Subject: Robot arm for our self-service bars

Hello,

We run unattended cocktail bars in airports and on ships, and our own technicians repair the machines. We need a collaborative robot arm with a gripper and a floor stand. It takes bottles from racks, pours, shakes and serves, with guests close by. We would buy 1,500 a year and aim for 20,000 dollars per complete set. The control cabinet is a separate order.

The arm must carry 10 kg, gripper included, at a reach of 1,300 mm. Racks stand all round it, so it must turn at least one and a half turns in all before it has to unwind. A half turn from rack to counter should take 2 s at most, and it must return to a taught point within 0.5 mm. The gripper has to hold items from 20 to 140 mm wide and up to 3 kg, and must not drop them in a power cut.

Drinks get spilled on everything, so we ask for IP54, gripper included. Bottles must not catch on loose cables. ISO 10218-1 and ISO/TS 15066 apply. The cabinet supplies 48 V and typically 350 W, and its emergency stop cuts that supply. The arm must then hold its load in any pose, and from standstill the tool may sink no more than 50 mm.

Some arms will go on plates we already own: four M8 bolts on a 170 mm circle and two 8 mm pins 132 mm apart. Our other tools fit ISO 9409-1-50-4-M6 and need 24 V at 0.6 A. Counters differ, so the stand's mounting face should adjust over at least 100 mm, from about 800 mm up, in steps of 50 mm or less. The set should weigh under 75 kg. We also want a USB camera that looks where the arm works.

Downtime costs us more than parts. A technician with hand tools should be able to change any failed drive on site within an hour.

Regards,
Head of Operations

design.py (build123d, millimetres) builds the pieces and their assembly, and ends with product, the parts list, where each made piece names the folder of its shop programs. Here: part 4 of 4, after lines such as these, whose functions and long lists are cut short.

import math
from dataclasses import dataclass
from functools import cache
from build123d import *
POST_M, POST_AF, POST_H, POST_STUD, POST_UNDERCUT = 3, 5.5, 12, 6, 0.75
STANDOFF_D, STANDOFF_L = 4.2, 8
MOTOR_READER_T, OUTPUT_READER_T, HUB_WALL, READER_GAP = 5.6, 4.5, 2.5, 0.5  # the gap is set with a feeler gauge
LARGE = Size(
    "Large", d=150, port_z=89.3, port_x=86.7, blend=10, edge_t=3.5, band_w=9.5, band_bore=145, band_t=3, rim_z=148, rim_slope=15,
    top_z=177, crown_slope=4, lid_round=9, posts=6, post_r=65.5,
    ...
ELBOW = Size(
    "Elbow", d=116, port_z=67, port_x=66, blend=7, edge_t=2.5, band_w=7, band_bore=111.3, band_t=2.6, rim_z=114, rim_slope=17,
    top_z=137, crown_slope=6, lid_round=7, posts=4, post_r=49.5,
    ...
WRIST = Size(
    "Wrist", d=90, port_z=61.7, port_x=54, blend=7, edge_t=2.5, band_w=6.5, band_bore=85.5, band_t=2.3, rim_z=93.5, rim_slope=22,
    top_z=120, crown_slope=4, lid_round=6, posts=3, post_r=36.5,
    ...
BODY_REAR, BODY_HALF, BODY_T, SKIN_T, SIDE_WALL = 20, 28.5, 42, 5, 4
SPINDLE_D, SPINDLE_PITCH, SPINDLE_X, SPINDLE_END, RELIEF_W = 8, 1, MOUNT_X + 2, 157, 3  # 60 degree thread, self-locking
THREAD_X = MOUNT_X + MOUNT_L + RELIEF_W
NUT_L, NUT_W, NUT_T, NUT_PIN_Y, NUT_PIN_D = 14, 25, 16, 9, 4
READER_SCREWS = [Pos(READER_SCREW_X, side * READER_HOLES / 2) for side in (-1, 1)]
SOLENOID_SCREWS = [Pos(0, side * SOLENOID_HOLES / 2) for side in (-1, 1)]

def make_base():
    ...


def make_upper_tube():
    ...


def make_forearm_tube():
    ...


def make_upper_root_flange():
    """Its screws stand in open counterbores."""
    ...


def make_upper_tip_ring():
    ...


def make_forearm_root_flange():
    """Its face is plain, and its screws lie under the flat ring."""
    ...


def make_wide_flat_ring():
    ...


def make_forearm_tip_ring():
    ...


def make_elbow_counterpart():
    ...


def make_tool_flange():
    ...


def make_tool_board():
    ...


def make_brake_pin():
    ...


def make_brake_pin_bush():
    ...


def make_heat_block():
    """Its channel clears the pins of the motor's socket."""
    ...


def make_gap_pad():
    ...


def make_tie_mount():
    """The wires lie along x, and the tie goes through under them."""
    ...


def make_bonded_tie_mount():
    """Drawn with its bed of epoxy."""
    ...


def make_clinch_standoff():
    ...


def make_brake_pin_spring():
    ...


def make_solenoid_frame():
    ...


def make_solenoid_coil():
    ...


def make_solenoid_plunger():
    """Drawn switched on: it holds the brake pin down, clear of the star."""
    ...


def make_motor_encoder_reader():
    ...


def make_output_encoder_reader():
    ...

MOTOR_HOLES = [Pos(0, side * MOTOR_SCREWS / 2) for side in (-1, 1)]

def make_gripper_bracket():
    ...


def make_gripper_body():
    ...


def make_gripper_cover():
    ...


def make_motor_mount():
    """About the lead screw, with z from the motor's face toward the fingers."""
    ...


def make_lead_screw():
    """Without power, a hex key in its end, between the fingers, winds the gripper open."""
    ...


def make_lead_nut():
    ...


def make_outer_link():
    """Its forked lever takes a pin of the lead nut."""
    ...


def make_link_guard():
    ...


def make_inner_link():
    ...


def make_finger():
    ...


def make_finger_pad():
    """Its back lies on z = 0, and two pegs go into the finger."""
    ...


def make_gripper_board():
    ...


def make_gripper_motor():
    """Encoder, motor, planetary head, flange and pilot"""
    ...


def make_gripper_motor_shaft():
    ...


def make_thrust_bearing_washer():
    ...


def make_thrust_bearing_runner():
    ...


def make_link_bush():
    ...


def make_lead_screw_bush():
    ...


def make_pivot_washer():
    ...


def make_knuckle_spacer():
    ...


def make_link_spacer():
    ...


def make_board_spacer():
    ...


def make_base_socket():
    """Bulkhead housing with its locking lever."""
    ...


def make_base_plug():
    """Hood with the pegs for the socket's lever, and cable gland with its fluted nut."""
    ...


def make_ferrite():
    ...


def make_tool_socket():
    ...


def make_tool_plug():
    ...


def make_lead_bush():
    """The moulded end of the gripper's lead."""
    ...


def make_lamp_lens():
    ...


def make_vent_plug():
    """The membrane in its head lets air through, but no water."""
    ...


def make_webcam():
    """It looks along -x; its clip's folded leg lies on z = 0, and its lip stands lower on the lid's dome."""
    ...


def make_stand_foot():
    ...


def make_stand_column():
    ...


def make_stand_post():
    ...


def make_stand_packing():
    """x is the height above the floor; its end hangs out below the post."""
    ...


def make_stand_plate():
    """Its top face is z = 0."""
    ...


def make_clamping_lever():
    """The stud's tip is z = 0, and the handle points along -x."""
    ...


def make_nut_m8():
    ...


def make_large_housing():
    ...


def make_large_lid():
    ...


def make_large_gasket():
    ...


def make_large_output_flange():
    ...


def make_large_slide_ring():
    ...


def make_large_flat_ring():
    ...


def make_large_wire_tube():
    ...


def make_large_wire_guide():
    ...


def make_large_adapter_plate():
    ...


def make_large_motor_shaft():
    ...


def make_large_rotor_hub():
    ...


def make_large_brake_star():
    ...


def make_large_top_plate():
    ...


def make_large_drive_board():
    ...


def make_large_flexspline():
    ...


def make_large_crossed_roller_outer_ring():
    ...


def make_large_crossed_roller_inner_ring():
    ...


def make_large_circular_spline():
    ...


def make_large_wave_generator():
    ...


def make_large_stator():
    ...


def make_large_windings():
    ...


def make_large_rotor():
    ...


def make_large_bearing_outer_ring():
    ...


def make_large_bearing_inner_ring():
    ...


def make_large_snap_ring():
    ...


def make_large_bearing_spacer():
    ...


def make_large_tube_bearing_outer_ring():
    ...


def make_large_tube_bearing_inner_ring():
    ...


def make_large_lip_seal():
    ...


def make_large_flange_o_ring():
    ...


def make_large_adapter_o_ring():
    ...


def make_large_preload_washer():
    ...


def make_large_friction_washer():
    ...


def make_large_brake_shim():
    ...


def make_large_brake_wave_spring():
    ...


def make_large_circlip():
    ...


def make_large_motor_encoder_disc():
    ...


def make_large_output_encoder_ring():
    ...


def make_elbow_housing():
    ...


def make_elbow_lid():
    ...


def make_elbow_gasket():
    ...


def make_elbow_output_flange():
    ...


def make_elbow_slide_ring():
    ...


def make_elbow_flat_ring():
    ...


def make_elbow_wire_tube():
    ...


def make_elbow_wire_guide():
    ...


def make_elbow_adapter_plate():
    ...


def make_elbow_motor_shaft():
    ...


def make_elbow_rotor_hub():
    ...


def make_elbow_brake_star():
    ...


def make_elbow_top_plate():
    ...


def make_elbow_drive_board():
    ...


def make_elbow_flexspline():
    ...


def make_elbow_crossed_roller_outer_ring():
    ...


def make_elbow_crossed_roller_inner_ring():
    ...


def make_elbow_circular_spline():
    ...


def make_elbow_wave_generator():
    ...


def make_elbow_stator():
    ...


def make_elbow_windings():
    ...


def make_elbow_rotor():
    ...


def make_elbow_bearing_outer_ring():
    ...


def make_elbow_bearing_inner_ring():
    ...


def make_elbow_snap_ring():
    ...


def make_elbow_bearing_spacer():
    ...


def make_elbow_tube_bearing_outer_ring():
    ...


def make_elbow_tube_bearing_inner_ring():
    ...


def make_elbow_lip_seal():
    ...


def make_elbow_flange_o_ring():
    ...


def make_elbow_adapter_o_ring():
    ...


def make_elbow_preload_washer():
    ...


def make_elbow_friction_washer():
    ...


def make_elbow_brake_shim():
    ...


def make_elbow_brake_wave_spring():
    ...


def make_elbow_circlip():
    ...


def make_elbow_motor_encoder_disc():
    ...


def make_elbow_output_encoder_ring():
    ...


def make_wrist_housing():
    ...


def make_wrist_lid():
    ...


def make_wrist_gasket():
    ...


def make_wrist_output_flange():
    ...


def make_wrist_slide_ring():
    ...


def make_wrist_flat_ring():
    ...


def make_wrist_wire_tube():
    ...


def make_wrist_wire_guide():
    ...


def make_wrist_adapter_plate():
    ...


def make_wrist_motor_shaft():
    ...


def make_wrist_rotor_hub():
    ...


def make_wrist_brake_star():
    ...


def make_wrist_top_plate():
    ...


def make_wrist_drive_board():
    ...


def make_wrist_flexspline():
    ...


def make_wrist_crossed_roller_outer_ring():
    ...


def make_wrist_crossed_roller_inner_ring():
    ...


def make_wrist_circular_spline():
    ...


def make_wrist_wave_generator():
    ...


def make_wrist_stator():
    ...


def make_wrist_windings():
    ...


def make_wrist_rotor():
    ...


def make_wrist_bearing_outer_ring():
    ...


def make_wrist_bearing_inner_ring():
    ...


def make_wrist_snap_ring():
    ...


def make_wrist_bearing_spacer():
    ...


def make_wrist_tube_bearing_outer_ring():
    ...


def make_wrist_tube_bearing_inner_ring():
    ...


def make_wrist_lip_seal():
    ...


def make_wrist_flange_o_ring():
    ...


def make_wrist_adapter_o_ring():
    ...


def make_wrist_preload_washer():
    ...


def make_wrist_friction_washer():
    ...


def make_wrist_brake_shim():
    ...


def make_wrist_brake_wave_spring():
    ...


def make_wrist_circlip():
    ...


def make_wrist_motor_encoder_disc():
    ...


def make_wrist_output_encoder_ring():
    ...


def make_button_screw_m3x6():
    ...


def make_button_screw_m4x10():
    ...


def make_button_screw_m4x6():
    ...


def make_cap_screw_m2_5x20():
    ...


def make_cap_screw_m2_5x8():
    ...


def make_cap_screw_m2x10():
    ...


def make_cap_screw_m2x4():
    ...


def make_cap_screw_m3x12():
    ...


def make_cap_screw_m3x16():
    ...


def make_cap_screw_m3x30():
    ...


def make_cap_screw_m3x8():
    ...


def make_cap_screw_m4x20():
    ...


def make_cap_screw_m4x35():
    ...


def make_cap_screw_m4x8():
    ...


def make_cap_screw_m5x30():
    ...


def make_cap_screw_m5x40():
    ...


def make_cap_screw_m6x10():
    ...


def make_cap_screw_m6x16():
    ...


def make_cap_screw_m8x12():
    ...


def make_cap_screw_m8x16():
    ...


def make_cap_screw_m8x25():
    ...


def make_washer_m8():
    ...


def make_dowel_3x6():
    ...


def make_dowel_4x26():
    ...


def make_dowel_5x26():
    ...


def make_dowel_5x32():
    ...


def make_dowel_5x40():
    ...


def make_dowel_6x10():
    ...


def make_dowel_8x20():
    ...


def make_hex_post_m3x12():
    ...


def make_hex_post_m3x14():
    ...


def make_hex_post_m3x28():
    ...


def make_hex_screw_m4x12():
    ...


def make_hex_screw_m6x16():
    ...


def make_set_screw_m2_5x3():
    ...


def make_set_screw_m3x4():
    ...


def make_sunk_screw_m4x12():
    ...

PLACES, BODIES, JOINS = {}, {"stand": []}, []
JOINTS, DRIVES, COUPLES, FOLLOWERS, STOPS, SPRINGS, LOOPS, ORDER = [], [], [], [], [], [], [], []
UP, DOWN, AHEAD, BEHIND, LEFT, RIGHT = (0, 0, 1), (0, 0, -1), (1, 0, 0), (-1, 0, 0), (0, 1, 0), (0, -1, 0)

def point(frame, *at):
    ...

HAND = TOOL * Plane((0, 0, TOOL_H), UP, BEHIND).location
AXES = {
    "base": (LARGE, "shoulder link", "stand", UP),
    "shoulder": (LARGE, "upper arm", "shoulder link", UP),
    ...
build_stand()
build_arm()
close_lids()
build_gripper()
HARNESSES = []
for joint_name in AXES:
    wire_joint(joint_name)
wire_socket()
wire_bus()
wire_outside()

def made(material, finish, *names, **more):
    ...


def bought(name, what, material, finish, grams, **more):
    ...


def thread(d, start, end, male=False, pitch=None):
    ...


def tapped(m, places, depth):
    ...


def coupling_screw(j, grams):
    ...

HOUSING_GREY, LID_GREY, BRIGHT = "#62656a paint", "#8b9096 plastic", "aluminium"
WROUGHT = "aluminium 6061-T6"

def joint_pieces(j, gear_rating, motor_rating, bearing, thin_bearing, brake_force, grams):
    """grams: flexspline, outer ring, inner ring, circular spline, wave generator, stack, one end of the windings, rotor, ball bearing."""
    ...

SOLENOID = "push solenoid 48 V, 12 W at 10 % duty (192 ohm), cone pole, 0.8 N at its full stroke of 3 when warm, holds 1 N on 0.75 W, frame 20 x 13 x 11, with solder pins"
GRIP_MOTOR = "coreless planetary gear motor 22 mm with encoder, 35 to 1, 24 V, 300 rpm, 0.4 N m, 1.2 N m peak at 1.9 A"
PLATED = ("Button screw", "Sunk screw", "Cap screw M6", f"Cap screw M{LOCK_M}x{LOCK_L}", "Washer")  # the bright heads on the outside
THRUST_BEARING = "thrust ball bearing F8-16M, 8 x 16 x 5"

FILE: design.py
PIECES = {
    **joint_pieces(LARGE, "281 N m average, 433 N m repeated peak, 841 N m momentary", "4.3 N m", 6808, 6704, "219 N when pressed 0.9", (200, 900, 830, 430, 300, 549, 185, 367, 33)),
    **joint_pieces(ELBOW, "140 N m average, 204 N m repeated peak, 369 N m momentary", "1.7 N m", 6805, 6702, "151 N when pressed 0.75", (110, 440, 400, 170, 150, 202, 84, 141, 22)),
    **joint_pieces(WRIST, "51 N m average, 70 N m repeated peak, 143 N m momentary", "0.5 N m", 6804, 6701, "73 N when pressed 0.6", (45, 200, 180, 60, 38, 68, 35, 54, 18)),
    **made("aluminium A356", HOUSING_GREY, "Elbow counterpart"),
    **made("rubber NBR", "black rubber", "Wide flat ring"),
    **made(WROUGHT, BRIGHT, "Base", "Upper root flange", "Upper tip ring", "Forearm root flange", "Forearm tip ring", "Tool flange"),
    **made("aluminium 6063-T6", BRIGHT, "Upper tube", "Forearm tube", "Heat block"),
    **made("steel C45", "steel", "Brake pin"),
    **made("spring steel", "steel", "Brake pin spring"),
    **bought("Brake pin bush", "hardened press-fit bush DIN 179 A 8 x 12 x 10", "hardened steel", "bright steel", 5),
    **bought("Gap pad", "self-adhesive thermal gap pad 5 x 21 x 1.5, 5 W/mK", "silicone", "grey rubber", 0.5),
    **bought("Tie mount", "cable tie saddle 7 x 12 x 5, for M3", "PA6", "black plastic", 0.3),
    **bought("Bonded tie mount", "cable tie saddle 7 x 12 x 5, bedded in epoxy", "PA6", "black plastic", 0.3),
    "Clinch standoff": {"bought": f"STANDOFF M3x{STANDOFF_L}"},
    **made("FR4", "green plastic", "Tool board", "Gripper board"),
    **bought("Solenoid frame", SOLENOID, "zinc steel", "zinc steel", 6, threads=tapped(2, [at.position for at in SOLENOID_SCREWS], 3)),
    **bought("Solenoid coil", SOLENOID, "copper wire", "blue plastic", 6),
    **bought("Solenoid plunger", SOLENOID, "nickel-plated steel", "steel", 1.2),
    **bought("Motor encoder reader", "optical encoder read head, 3.3 V, A B index, with lead and plug", "PBT-GF30", "black plastic", 2,
             threads=tapped(2, [at.position for at in READER_SCREWS], MOTOR_READER_T)),
    **bought("Output encoder reader", "magnetic encoder read head, absolute 18 bit, 3.3 V, SSI, with lead and plug", "PBT-GF30", "black plastic", 2),
    **{f"Hex post M3x{h}": {"bought": f"male-female hexagon standoff M3 x {h} + 6, 5.5 across flats, brass", "material": "brass", "finish": "nickel", "grams": round(0.2225 * h, 2),
                            "threads": [thread(3, (0, 0, -POST_UNDERCUT), (0, 0, -POST_STUD), True), thread(3, (0, 0, h), (0, 0, h - POST_STUD))]}
       for h in (POST_H, ELBOW.top_post, LARGE.top_post)},
    **bought("Base socket", "heavy-duty connector size 3A, bulkhead housing with lever, 5 poles and earth, 16 A", "zinc die casting", "grey paint", 45),
    **bought("Base plug", "heavy-duty connector size 3A, hood with M20 gland, 5 poles and earth, 16 A", "zinc die casting", "grey paint", 70),
    **bought("Ferrite", "snap-on ferrite for 10 mm cable", "ferrite", "light grey plastic", 70),
    **bought("Tool socket", "M8 panel connector, 8 pins, with leads", "brass", "nickel", 6,
             threads=[thread(8, (0, 0, 0), (0, 0, -8), True, 0.5), thread(8, (0, 0, 2.5), (0, 0, 8), True, 1)]),
    **bought("Tool plug", "M8 moulded plug, 8 pins", "TPU", "black plastic", 6, threads=[thread(8, (0, 0, 3), (0, 0, 8), False, 1)]),

    **bought("Board spacer", "nylon spacer 2.7 x 5 x 3", "PA6", "white plastic", 0.03),
    **bought("Webcam", "USB webcam with rubber-faced clip, 5 V 1 W", "ABS", "black plastic", 90),
    # gripper
    **made("structural steel S355", "grey steel", "Gripper bracket"),  # the cold-forming grade S355MC, EN 10149-2, for its tight bends
    **made("stainless steel 304", "grey steel", "Inner link"),
    **made(WROUGHT, BRIGHT, "Gripper body", "Gripper cover", "Motor mount"),
    **made("aluminium 7075-T6", BRIGHT, "Outer link", "Finger"),
    **made("stainless steel 303", "steel", "Lead screw",
           threads=[thread(SPINDLE_D, (0, 0, SPINDLE_END - SPINDLE_X), (0, 0, THREAD_X - SPINDLE_X), True, SPINDLE_PITCH)]),
    **made("phosphor bronze", "bronze", "Lead nut", threads=[thread(SPINDLE_D, (NUT_L / 2, 0, 0), (-NUT_L / 2, 0, 0), False, SPINDLE_PITCH)]),
    **made("rubber EPDM", "black rubber", "Finger pad", "Link guard"),
    **bought("Gripper motor", GRIP_MOTOR, "steel", "steel", 105, threads=tapped(2.5, [at.position for at in MOTOR_HOLES], -5)),
    **bought("Gripper motor shaft", GRIP_MOTOR, "steel", "bright steel", 2),
    **bought("Thrust bearing washer", THRUST_BEARING, "bearing steel", "steel", 2),
    **bought("Thrust bearing runner", THRUST_BEARING, "bearing steel", "steel", 2),
    **bought("Link bush", "wrapped bush 5 x 7 x 8, PTFE lined", "bronze", "bronze", 1),
    **bought("Lead screw bush", "wrapped bush 8 x 10 x 4, PTFE lined", "bronze", "bronze", 1),
    **bought("Pivot washer", "thrust washer 5.1 x 10 x 2.4, acetal", "acetal (POM)", "black plastic", 0.2),
    **bought("Knuckle spacer", "spacer sleeve 5.1 x 10 x 3.7, aluminium", "aluminium", BRIGHT, 0.6),
    **bought("Link spacer", "spacer sleeve 5.1 x 8 x 27.6, aluminium", "aluminium", BRIGHT, 2.2),
    **bought("Lead bush", "moulded strain relief bush M8, on the gripper's lead", "TPU", "black plastic", 2, threads=[thread(8, (0, 0, 0), (0, 0, -SIDE_WALL), True, 1)]),
    **bought("Lamp lens", "press-in light pipe 3 mm, with ribs", "PC", "#e8f0a0 plastic", 0.1),
    **bought("Vent plug", "press-in vent plug with PTFE membrane, for a 4 mm hole", "PA6", "black plastic", 0.1),
    # stand
    **made("mild steel S235", "#cfcdc8 paint", "Stand foot", "Stand column", "Stand post", "Stand plate"),
    **made("galvanised steel DX51D", "zinc steel", "Stand packing"),
    **bought("Clamping lever", "adjustable clamping lever M8 x 16, lever 78 mm", "zinc die casting", "black paint", 110, threads=[thread(8, (0, 0, 16), (0, 0, 0), True)]),
    "Nut M8": {"bought": "ISO4032 M8"},
    **coupling_screw(ELBOW, 2.3),
    **coupling_screw(LARGE, 6.3),
    **{name: {"bought": f"{standard} {name.split()[-1]}", **({"finish": "zinc steel"} if name.startswith(PLATED) else {})} for name in PLACES
       for kind, standard in (("Cap screw", "ISO4762"), ("Button screw", "ISO7380"), ("Sunk screw", "ISO10642"),
                              ("Washer", "ISO7089"), ("Set screw", "ISO4026"), ("Dowel", "ISO2338"))
       if name.startswith(kind)},
}


if __name__ == "__main__":
    assembly = Compound(children=[
        *[at * make_large_housing() for at in PLACES["Large housing"]],  # Large housing
        *[at * make_large_lid() for at in PLACES["Large lid"]],  # Large lid
        *[at * make_large_gasket() for at in PLACES["Large gasket"]],  # Large gasket
        *[at * make_large_output_flange() for at in PLACES["Large output flange"]],  # Large output flange
        *[at * make_large_slide_ring() for at in PLACES["Large slide ring"]],  # Large slide ring
        *[at * make_large_flat_ring() for at in PLACES["Large flat ring"]],  # Large flat ring
        *[at * make_large_wire_tube() for at in PLACES["Large wire tube"]],  # Large wire tube
        *[at * make_large_wire_guide() for at in PLACES["Large wire guide"]],  # Large wire guide
        *[at * make_large_adapter_plate() for at in PLACES["Large adapter plate"]],  # Large adapter plate
        *[at * make_large_motor_shaft() for at in PLACES["Large motor shaft"]],  # Large motor shaft
        *[at * make_large_rotor_hub() for at in PLACES["Large rotor hub"]],  # Large rotor hub
        *[at * make_large_brake_star() for at in PLACES["Large brake star"]],  # Large brake star
        *[at * make_large_top_plate() for at in PLACES["Large top plate"]],  # Large top plate
        *[at * make_large_drive_board() for at in PLACES["Large drive board"]],  # Large drive board
        *[at * make_large_flexspline() for at in PLACES["Large flexspline"]],  # Large flexspline
        *[at * make_large_crossed_roller_outer_ring() for at in PLACES["Large crossed roller outer ring"]],  # Large crossed roller outer ring
        *[at * make_large_crossed_roller_inner_ring() for at in PLACES["Large crossed roller inner ring"]],  # Large crossed roller inner ring
        *[at * make_large_circular_spline() for at in PLACES["Large circular spline"]],  # Large circular spline
        *[at * make_large_wave_generator() for at in PLACES["Large wave generator"]],  # Large wave generator
        *[at * make_large_stator() for at in PLACES["Large stator"]],  # Large stator
        *[at * make_large_windings() for at in PLACES["Large windings"]],  # Large windings
        *[at * make_large_rotor() for at in PLACES["Large rotor"]],  # Large rotor
        *[at * make_large_bearing_outer_ring() for at in PLACES["Large bearing outer ring"]],  # Large bearing outer ring
        *[at * make_large_bearing_inner_ring() for at in PLACES["Large bearing inner ring"]],  # Large bearing inner ring
        *[at * make_large_snap_ring() for at in PLACES["Large snap ring"]],  # Large snap ring
        *[at * make_large_bearing_spacer() for at in PLACES["Large bearing spacer"]],  # Large bearing spacer
        *[at * make_large_tube_bearing_outer_ring() for at in PLACES["Large tube bearing outer ring"]],  # Large tube bearing outer ring
        *[at * make_large_tube_bearing_inner_ring() for at in PLACES["Large tube bearing inner ring"]],  # Large tube bearing inner ring
        *[at * make_large_lip_seal() for at in PLACES["Large lip seal"]],  # Large lip seal
        *[at * make_large_flange_o_ring() for at in PLACES["Large flange O-ring"]],  # Large flange O-ring
        *[at * make_large_adapter_o_ring() for at in PLACES["Large adapter O-ring"]],  # Large adapter O-ring
        *[at * make_large_preload_washer() for at in PLACES["Large preload washer"]],  # Large preload washer
        *[at * make_large_friction_washer() for at in PLACES["Large friction washer"]],  # Large friction washer
        *[at * make_large_brake_shim() for at in PLACES["Large brake shim"]],  # Large brake shim
        *[at * make_large_brake_wave_spring() for at in PLACES["Large brake wave spring"]],  # Large brake wave spring
        *[at * make_large_circlip() for at in PLACES["Large circlip"]],  # Large circlip
        *[at * make_large_motor_encoder_disc() for at in PLACES["Large motor encoder disc"]],  # Large motor encoder disc
        *[at * make_large_output_encoder_ring() for at in PLACES["Large output encoder ring"]],  # Large output encoder ring
        *[at * make_elbow_housing() for at in PLACES["Elbow housing"]],  # Elbow housing
        *[at * make_elbow_lid() for at in PLACES["Elbow lid"]],  # Elbow lid
        *[at * make_elbow_gasket() for at in PLACES["Elbow gasket"]],  # Elbow gasket
        *[at * make_elbow_output_flange() for at in PLACES["Elbow output flange"]],  # Elbow output flange
        *[at * make_elbow_slide_ring() for at in PLACES["Elbow slide ring"]],  # Elbow slide ring
        *[at * make_elbow_flat_ring() for at in PLACES["Elbow flat ring"]],  # Elbow flat ring
        *[at * make_elbow_wire_tube() for at in PLACES["Elbow wire tube"]],  # Elbow wire tube
        *[at * make_elbow_wire_guide() for at in PLACES["Elbow wire guide"]],  # Elbow wire guide
        *[at * make_elbow_adapter_plate() for at in PLACES["Elbow adapter plate"]],  # Elbow adapter plate
        *[at * make_elbow_motor_shaft() for at in PLACES["Elbow motor shaft"]],  # Elbow motor shaft
        *[at * make_elbow_rotor_hub() for at in PLACES["Elbow rotor hub"]],  # Elbow rotor hub
        *[at * make_elbow_brake_star() for at in PLACES["Elbow brake star"]],  # Elbow brake star
        *[at * make_elbow_top_plate() for at in PLACES["Elbow top plate"]],  # Elbow top plate
        *[at * make_elbow_drive_board() for at in PLACES["Elbow drive board"]],  # Elbow drive board
        *[at * make_elbow_flexspline() for at in PLACES["Elbow flexspline"]],  # Elbow flexspline
        *[at * make_elbow_crossed_roller_outer_ring() for at in PLACES["Elbow crossed roller outer ring"]],  # Elbow crossed roller outer ring
        *[at * make_elbow_crossed_roller_inner_ring() for at in PLACES["Elbow crossed roller inner ring"]],  # Elbow crossed roller inner ring
        *[at * make_elbow_circular_spline() for at in PLACES["Elbow circular spline"]],  # Elbow circular spline
        *[at * make_elbow_wave_generator() for at in PLACES["Elbow wave generator"]],  # Elbow wave generator
        *[at * make_elbow_stator() for at in PLACES["Elbow stator"]],  # Elbow stator
        *[at * make_elbow_windings() for at in PLACES["Elbow windings"]],  # Elbow windings
        *[at * make_elbow_rotor() for at in PLACES["Elbow rotor"]],  # Elbow rotor
        *[at * make_elbow_bearing_outer_ring() for at in PLACES["Elbow bearing outer ring"]],  # Elbow bearing outer ring
        *[at * make_elbow_bearing_inner_ring() for at in PLACES["Elbow bearing inner ring"]],  # Elbow bearing inner ring
        *[at * make_elbow_snap_ring() for at in PLACES["Elbow snap ring"]],  # Elbow snap ring
        *[at * make_elbow_bearing_spacer() for at in PLACES["Elbow bearing spacer"]],  # Elbow bearing spacer
        *[at * make_elbow_tube_bearing_outer_ring() for at in PLACES["Elbow tube bearing outer ring"]],  # Elbow tube bearing outer ring
        *[at * make_elbow_tube_bearing_inner_ring() for at in PLACES["Elbow tube bearing inner ring"]],  # Elbow tube bearing inner ring
        *[at * make_elbow_lip_seal() for at in PLACES["Elbow lip seal"]],  # Elbow lip seal
        *[at * make_elbow_flange_o_ring() for at in PLACES["Elbow flange O-ring"]],  # Elbow flange O-ring
        *[at * make_elbow_adapter_o_ring() for at in PLACES["Elbow adapter O-ring"]],  # Elbow adapter O-ring
        *[at * make_elbow_preload_washer() for at in PLACES["Elbow preload washer"]],  # Elbow preload washer
        *[at * make_elbow_friction_washer() for at in PLACES["Elbow friction washer"]],  # Elbow friction washer
        *[at * make_elbow_brake_shim() for at in PLACES["Elbow brake shim"]],  # Elbow brake shim
        *[at * make_elbow_brake_wave_spring() for at in PLACES["Elbow brake wave spring"]],  # Elbow brake wave spring
        *[at * make_elbow_circlip() for at in PLACES["Elbow circlip"]],  # Elbow circlip
        *[at * make_elbow_motor_encoder_disc() for at in PLACES["Elbow motor encoder disc"]],  # Elbow motor encoder disc
        *[at * make_elbow_output_encoder_ring() for at in PLACES["Elbow output encoder ring"]],  # Elbow output encoder ring
        *[at * make_wrist_housing() for at in PLACES["Wrist housing"]],  # Wrist housing
        *[at * make_wrist_lid() for at in PLACES["Wrist lid"]],  # Wrist lid
        *[at * make_wrist_gasket() for at in PLACES["Wrist gasket"]],  # Wrist gasket
        *[at * make_wrist_output_flange() for at in PLACES["Wrist output flange"]],  # Wrist output flange
        *[at * make_wrist_slide_ring() for at in PLACES["Wrist slide ring"]],  # Wrist slide ring
        *[at * make_wrist_flat_ring() for at in PLACES["Wrist flat ring"]],  # Wrist flat ring
        *[at * make_wrist_wire_tube() for at in PLACES["Wrist wire tube"]],  # Wrist wire tube
        *[at * make_wrist_wire_guide() for at in PLACES["Wrist wire guide"]],  # Wrist wire guide
        *[at * make_wrist_adapter_plate() for at in PLACES["Wrist adapter plate"]],  # Wrist adapter plate
        *[at * make_wrist_motor_shaft() for at in PLACES["Wrist motor shaft"]],  # Wrist motor shaft
        *[at * make_wrist_rotor_hub() for at in PLACES["Wrist rotor hub"]],  # Wrist rotor hub
        *[at * make_wrist_brake_star() for at in PLACES["Wrist brake star"]],  # Wrist brake star
        *[at * make_wrist_top_plate() for at in PLACES["Wrist top plate"]],  # Wrist top plate
        *[at * make_wrist_drive_board() for at in PLACES["Wrist drive board"]],  # Wrist drive board
        *[at * make_wrist_flexspline() for at in PLACES["Wrist flexspline"]],  # Wrist flexspline
        *[at * make_wrist_crossed_roller_outer_ring() for at in PLACES["Wrist crossed roller outer ring"]],  # Wrist crossed roller outer ring
        *[at * make_wrist_crossed_roller_inner_ring() for at in PLACES["Wrist crossed roller inner ring"]],  # Wrist crossed roller inner ring
        *[at * make_wrist_circular_spline() for at in PLACES["Wrist circular spline"]],  # Wrist circular spline
        *[at * make_wrist_wave_generator() for at in PLACES["Wrist wave generator"]],  # Wrist wave generator
        *[at * make_wrist_stator() for at in PLACES["Wrist stator"]],  # Wrist stator
        *[at * make_wrist_windings() for at in PLACES["Wrist windings"]],  # Wrist windings
        *[at * make_wrist_rotor() for at in PLACES["Wrist rotor"]],  # Wrist rotor
        *[at * make_wrist_bearing_outer_ring() for at in PLACES["Wrist bearing outer ring"]],  # Wrist bearing outer ring
        *[at * make_wrist_bearing_inner_ring() for at in PLACES["Wrist bearing inner ring"]],  # Wrist bearing inner ring
        *[at * make_wrist_snap_ring() for at in PLACES["Wrist snap ring"]],  # Wrist snap ring
        *[at * make_wrist_bearing_spacer() for at in PLACES["Wrist bearing spacer"]],  # Wrist bearing spacer
        *[at * make_wrist_tube_bearing_outer_ring() for at in PLACES["Wrist tube bearing outer ring"]],  # Wrist tube bearing outer ring
        *[at * make_wrist_tube_bearing_inner_ring() for at in PLACES["Wrist tube bearing inner ring"]],  # Wrist tube bearing inner ring
        *[at * make_wrist_lip_seal() for at in PLACES["Wrist lip seal"]],  # Wrist lip seal
        *[at * make_wrist_flange_o_ring() for at in PLACES["Wrist flange O-ring"]],  # Wrist flange O-ring
        *[at * make_wrist_adapter_o_ring() for at in PLACES["Wrist adapter O-ring"]],  # Wrist adapter O-ring
        *[at * make_wrist_preload_washer() for at in PLACES["Wrist preload washer"]],  # Wrist preload washer
        *[at * make_wrist_friction_washer() for at in PLACES["Wrist friction washer"]],  # Wrist friction washer
        *[at * make_wrist_brake_shim() for at in PLACES["Wrist brake shim"]],  # Wrist brake shim
        *[at * make_wrist_brake_wave_spring() for at in PLACES["Wrist brake wave spring"]],  # Wrist brake wave spring
        *[at * make_wrist_circlip() for at in PLACES["Wrist circlip"]],  # Wrist circlip
        *[at * make_wrist_motor_encoder_disc() for at in PLACES["Wrist motor encoder disc"]],  # Wrist motor encoder disc
        *[at * make_wrist_output_encoder_ring() for at in PLACES["Wrist output encoder ring"]],  # Wrist output encoder ring
        *[at * make_stand_foot() for at in PLACES["Stand foot"]],  # Stand foot
        *[at * make_stand_packing() for at in PLACES["Stand packing"]],  # Stand packing
        *[at * make_stand_plate() for at in PLACES["Stand plate"]],  # Stand plate
        *[at * make_stand_post() for at in PLACES["Stand post"]],  # Stand post
        *[at * make_stand_column() for at in PLACES["Stand column"]],  # Stand column
        *[at * make_nut_m8() for at in PLACES["Nut M8"]],  # Nut M8
        *[at * make_clamping_lever() for at in PLACES["Clamping lever"]],  # Clamping lever
        *[at * make_base() for at in PLACES["Base"]],  # Base
        *[at * make_base_socket() for at in PLACES["Base socket"]],  # Base socket
        *[at * make_base_plug() for at in PLACES["Base plug"]],  # Base plug
        *[at * make_ferrite() for at in PLACES["Ferrite"]],  # Ferrite
        *[at * make_brake_pin_bush() for at in PLACES["Brake pin bush"]],  # Brake pin bush
        *[at * make_heat_block() for at in PLACES["Heat block"]],  # Heat block
        *[at * make_gap_pad() for at in PLACES["Gap pad"]],  # Gap pad
        *[at * make_tie_mount() for at in PLACES["Tie mount"]],  # Tie mount
        *[at * make_bonded_tie_mount() for at in PLACES["Bonded tie mount"]],  # Bonded tie mount
        *[at * make_clinch_standoff() for at in PLACES["Clinch standoff"]],  # Clinch standoff
        *[at * make_brake_pin_spring() for at in PLACES["Brake pin spring"]],  # Brake pin spring
        *[at * make_brake_pin() for at in PLACES["Brake pin"]],  # Brake pin
        *[at * make_solenoid_frame() for at in PLACES["Solenoid frame"]],  # Solenoid frame
        *[at * make_solenoid_coil() for at in PLACES["Solenoid coil"]],  # Solenoid coil
        *[at * make_solenoid_plunger() for at in PLACES["Solenoid plunger"]],  # Solenoid plunger
        *[at * make_motor_encoder_reader() for at in PLACES["Motor encoder reader"]],  # Motor encoder reader
        *[at * make_output_encoder_reader() for at in PLACES["Output encoder reader"]],  # Output encoder reader
        *[at * make_upper_tip_ring() for at in PLACES["Upper tip ring"]],  # Upper tip ring
        *[at * make_upper_tube() for at in PLACES["Upper tube"]],  # Upper tube
        *[at * make_upper_root_flange() for at in PLACES["Upper root flange"]],  # Upper root flange
        *[at * make_elbow_counterpart() for at in PLACES["Elbow counterpart"]],  # Elbow counterpart
        *[at * make_forearm_tip_ring() for at in PLACES["Forearm tip ring"]],  # Forearm tip ring
        *[at * make_forearm_tube() for at in PLACES["Forearm tube"]],  # Forearm tube
        *[at * make_forearm_root_flange() for at in PLACES["Forearm root flange"]],  # Forearm root flange
        *[at * make_wide_flat_ring() for at in PLACES["Wide flat ring"]],  # Wide flat ring
        *[at * make_tool_flange() for at in PLACES["Tool flange"]],  # Tool flange
        *[at * make_tool_socket() for at in PLACES["Tool socket"]],  # Tool socket
        *[at * make_board_spacer() for at in PLACES["Board spacer"]],  # Board spacer
        *[at * make_tool_board() for at in PLACES["Tool board"]],  # Tool board
        *[at * make_webcam() for at in PLACES["Webcam"]],  # Webcam
        *[at * make_outer_link() for at in PLACES["Outer link"]],  # Outer link
        *[at * make_finger() for at in PLACES["Finger"]],  # Finger
        *[at * make_link_bush() for at in PLACES["Link bush"]],  # Link bush
        *[at * make_finger_pad() for at in PLACES["Finger pad"]],  # Finger pad
        *[at * make_link_guard() for at in PLACES["Link guard"]],  # Link guard
        *[at * make_lead_screw_bush() for at in PLACES["Lead screw bush"]],  # Lead screw bush
        *[at * make_pivot_washer() for at in PLACES["Pivot washer"]],  # Pivot washer
        *[at * make_knuckle_spacer() for at in PLACES["Knuckle spacer"]],  # Knuckle spacer
        *[at * make_inner_link() for at in PLACES["Inner link"]],  # Inner link
        *[at * make_link_spacer() for at in PLACES["Link spacer"]],  # Link spacer
        *[at * make_gripper_body() for at in PLACES["Gripper body"]],  # Gripper body
        *[at * make_motor_mount() for at in PLACES["Motor mount"]],  # Motor mount
        *[at * make_lead_nut() for at in PLACES["Lead nut"]],  # Lead nut
        *[at * make_lead_screw() for at in PLACES["Lead screw"]],  # Lead screw
        *[at * make_gripper_motor() for at in PLACES["Gripper motor"]],  # Gripper motor
        *[at * make_gripper_motor_shaft() for at in PLACES["Gripper motor shaft"]],  # Gripper motor shaft
        *[at * make_thrust_bearing_washer() for at in PLACES["Thrust bearing washer"]],  # Thrust bearing washer
        *[at * make_thrust_bearing_runner() for at in PLACES["Thrust bearing runner"]],  # Thrust bearing runner
        *[at * make_gripper_board() for at in PLACES["Gripper board"]],  # Gripper board
        *[at * make_lead_bush() for at in PLACES["Lead bush"]],  # Lead bush
        *[at * make_lamp_lens() for at in PLACES["Lamp lens"]],  # Lamp lens
        *[at * make_vent_plug() for at in PLACES["Vent plug"]],  # Vent plug
        *[at * make_gripper_cover() for at in PLACES["Gripper cover"]],  # Gripper cover
        *[at * make_gripper_bracket() for at in PLACES["Gripper bracket"]],  # Gripper bracket
        *[at * make_tool_plug() for at in PLACES["Tool plug"]],  # Tool plug
        *[at * make_button_screw_m3x6() for at in PLACES["Button screw M3x6"]],  # Button screw M3x6
        *[at * make_button_screw_m4x10() for at in PLACES["Button screw M4x10"]],  # Button screw M4x10
        *[at * make_button_screw_m4x6() for at in PLACES["Button screw M4x6"]],  # Button screw M4x6
        *[at * make_cap_screw_m2_5x20() for at in PLACES["Cap screw M2.5x20"]],  # Cap screw M2.5x20
        *[at * make_cap_screw_m2_5x8() for at in PLACES["Cap screw M2.5x8"]],  # Cap screw M2.5x8
        *[at * make_cap_screw_m2x10() for at in PLACES["Cap screw M2x10"]],  # Cap screw M2x10
        *[at * make_cap_screw_m2x4() for at in PLACES["Cap screw M2x4"]],  # Cap screw M2x4
        *[at * make_cap_screw_m3x12() for at in PLACES["Cap screw M3x12"]],  # Cap screw M3x12
        *[at * make_cap_screw_m3x16() for at in PLACES["Cap screw M3x16"]],  # Cap screw M3x16
        *[at * make_cap_screw_m3x30() for at in PLACES["Cap screw M3x30"]],  # Cap screw M3x30
        *[at * make_cap_screw_m3x8() for at in PLACES["Cap screw M3x8"]],  # Cap screw M3x8
        *[at * make_cap_screw_m4x20() for at in PLACES["Cap screw M4x20"]],  # Cap screw M4x20
        *[at * make_cap_screw_m4x35() for at in PLACES["Cap screw M4x35"]],  # Cap screw M4x35
        *[at * make_cap_screw_m4x8() for at in PLACES["Cap screw M4x8"]],  # Cap screw M4x8
        *[at * make_cap_screw_m5x30() for at in PLACES["Cap screw M5x30"]],  # Cap screw M5x30
        *[at * make_cap_screw_m5x40() for at in PLACES["Cap screw M5x40"]],  # Cap screw M5x40
        *[at * make_cap_screw_m6x10() for at in PLACES["Cap screw M6x10"]],  # Cap screw M6x10
        *[at * make_cap_screw_m6x16() for at in PLACES["Cap screw M6x16"]],  # Cap screw M6x16
        *[at * make_cap_screw_m8x12() for at in PLACES["Cap screw M8x12"]],  # Cap screw M8x12
        *[at * make_cap_screw_m8x16() for at in PLACES["Cap screw M8x16"]],  # Cap screw M8x16
        *[at * make_cap_screw_m8x25() for at in PLACES["Cap screw M8x25"]],  # Cap screw M8x25
        *[at * make_washer_m8() for at in PLACES["Washer M8"]],  # Washer M8
        *[at * make_dowel_3x6() for at in PLACES["Dowel 3x6"]],  # Dowel 3x6
        *[at * make_dowel_4x26() for at in PLACES["Dowel 4x26"]],  # Dowel 4x26
        *[at * make_dowel_5x26() for at in PLACES["Dowel 5x26"]],  # Dowel 5x26
        *[at * make_dowel_5x32() for at in PLACES["Dowel 5x32"]],  # Dowel 5x32
        *[at * make_dowel_5x40() for at in PLACES["Dowel 5x40"]],  # Dowel 5x40
        *[at * make_dowel_6x10() for at in PLACES["Dowel 6x10"]],  # Dowel 6x10
        *[at * make_dowel_8x20() for at in PLACES["Dowel 8x20"]],  # Dowel 8x20
        *[at * make_hex_post_m3x12() for at in PLACES["Hex post M3x12"]],  # Hex post M3x12
        *[at * make_hex_post_m3x14() for at in PLACES["Hex post M3x14"]],  # Hex post M3x14
        *[at * make_hex_post_m3x28() for at in PLACES["Hex post M3x28"]],  # Hex post M3x28
        *[at * make_hex_screw_m4x12() for at in PLACES["Hex screw M4x12"]],  # Hex screw M4x12
        *[at * make_hex_screw_m6x16() for at in PLACES["Hex screw M6x16"]],  # Hex screw M6x16
        *[at * make_set_screw_m2_5x3() for at in PLACES["Set screw M2.5x3"]],  # Set screw M2.5x3
        *[at * make_set_screw_m3x4() for at in PLACES["Set screw M3x4"]],  # Set screw M3x4
        *[at * make_sunk_screw_m4x12() for at in PLACES["Sunk screw M4x12"]],  # Sunk screw M4x12
    ])

    product = {
        "name": "Bartending collaborative robot arm",
        "yearly": 1500,
        "pieces": PIECES,
        "bodies": BODIES,
        "joins": JOINS,
        "joints": sorted(JOINTS, key=lambda joint: joint["name"] not in AXES),
        "drives": DRIVES,
        "couples": COUPLES,
        "followers": FOLLOWERS,
        "loops": LOOPS,
        "stops": STOPS,
        "springs": SPRINGS,
        "harnesses": HARNESSES,
        "order": ORDER,
        "tools": [{"on": "Tool flange-1", "at": point(HAND, 0, 0, 0), "payload_kg": 9}],  # 10 kg with the gripper
        "show": [
            {"move": {"base": -150, "grip": -2700}, "seconds": 1.6},
            {"move": {"shoulder": 50, "elbow": -25, "wrist 1": -25}, "seconds": 1},
            {"move": {"grip": 1350}, "seconds": 2.4},
            {"move": {"base": 25, "shoulder": 35, "elbow": -20, "wrist 1": -15, "wrist 2": -40}, "seconds": 1.8},
            {"move": {"wrist 3": -125}, "seconds": 1},
            {"move": {"base": 0, "shoulder": 0, "elbow": 0, "wrist 1": 0, "wrist 2": 0, "wrist 3": 0, "grip": 0}, "seconds": 1.2},
        ],
        "stands": False,
        "mounted": ["Stand foot-1"],
        "spec": {"grams": 60900, "volts": 48, "watts": 350, "ip": 54, "mates": [["Base-1", "PCD 170"], ["Tool flange-1", "PCD 50"]],
                 "loads": [{"on": "Tool flange-1", "newtons": 100, "way": DOWN}, {"on": "Finger-1", "newtons": 60, "way": DOWN}]},
    }
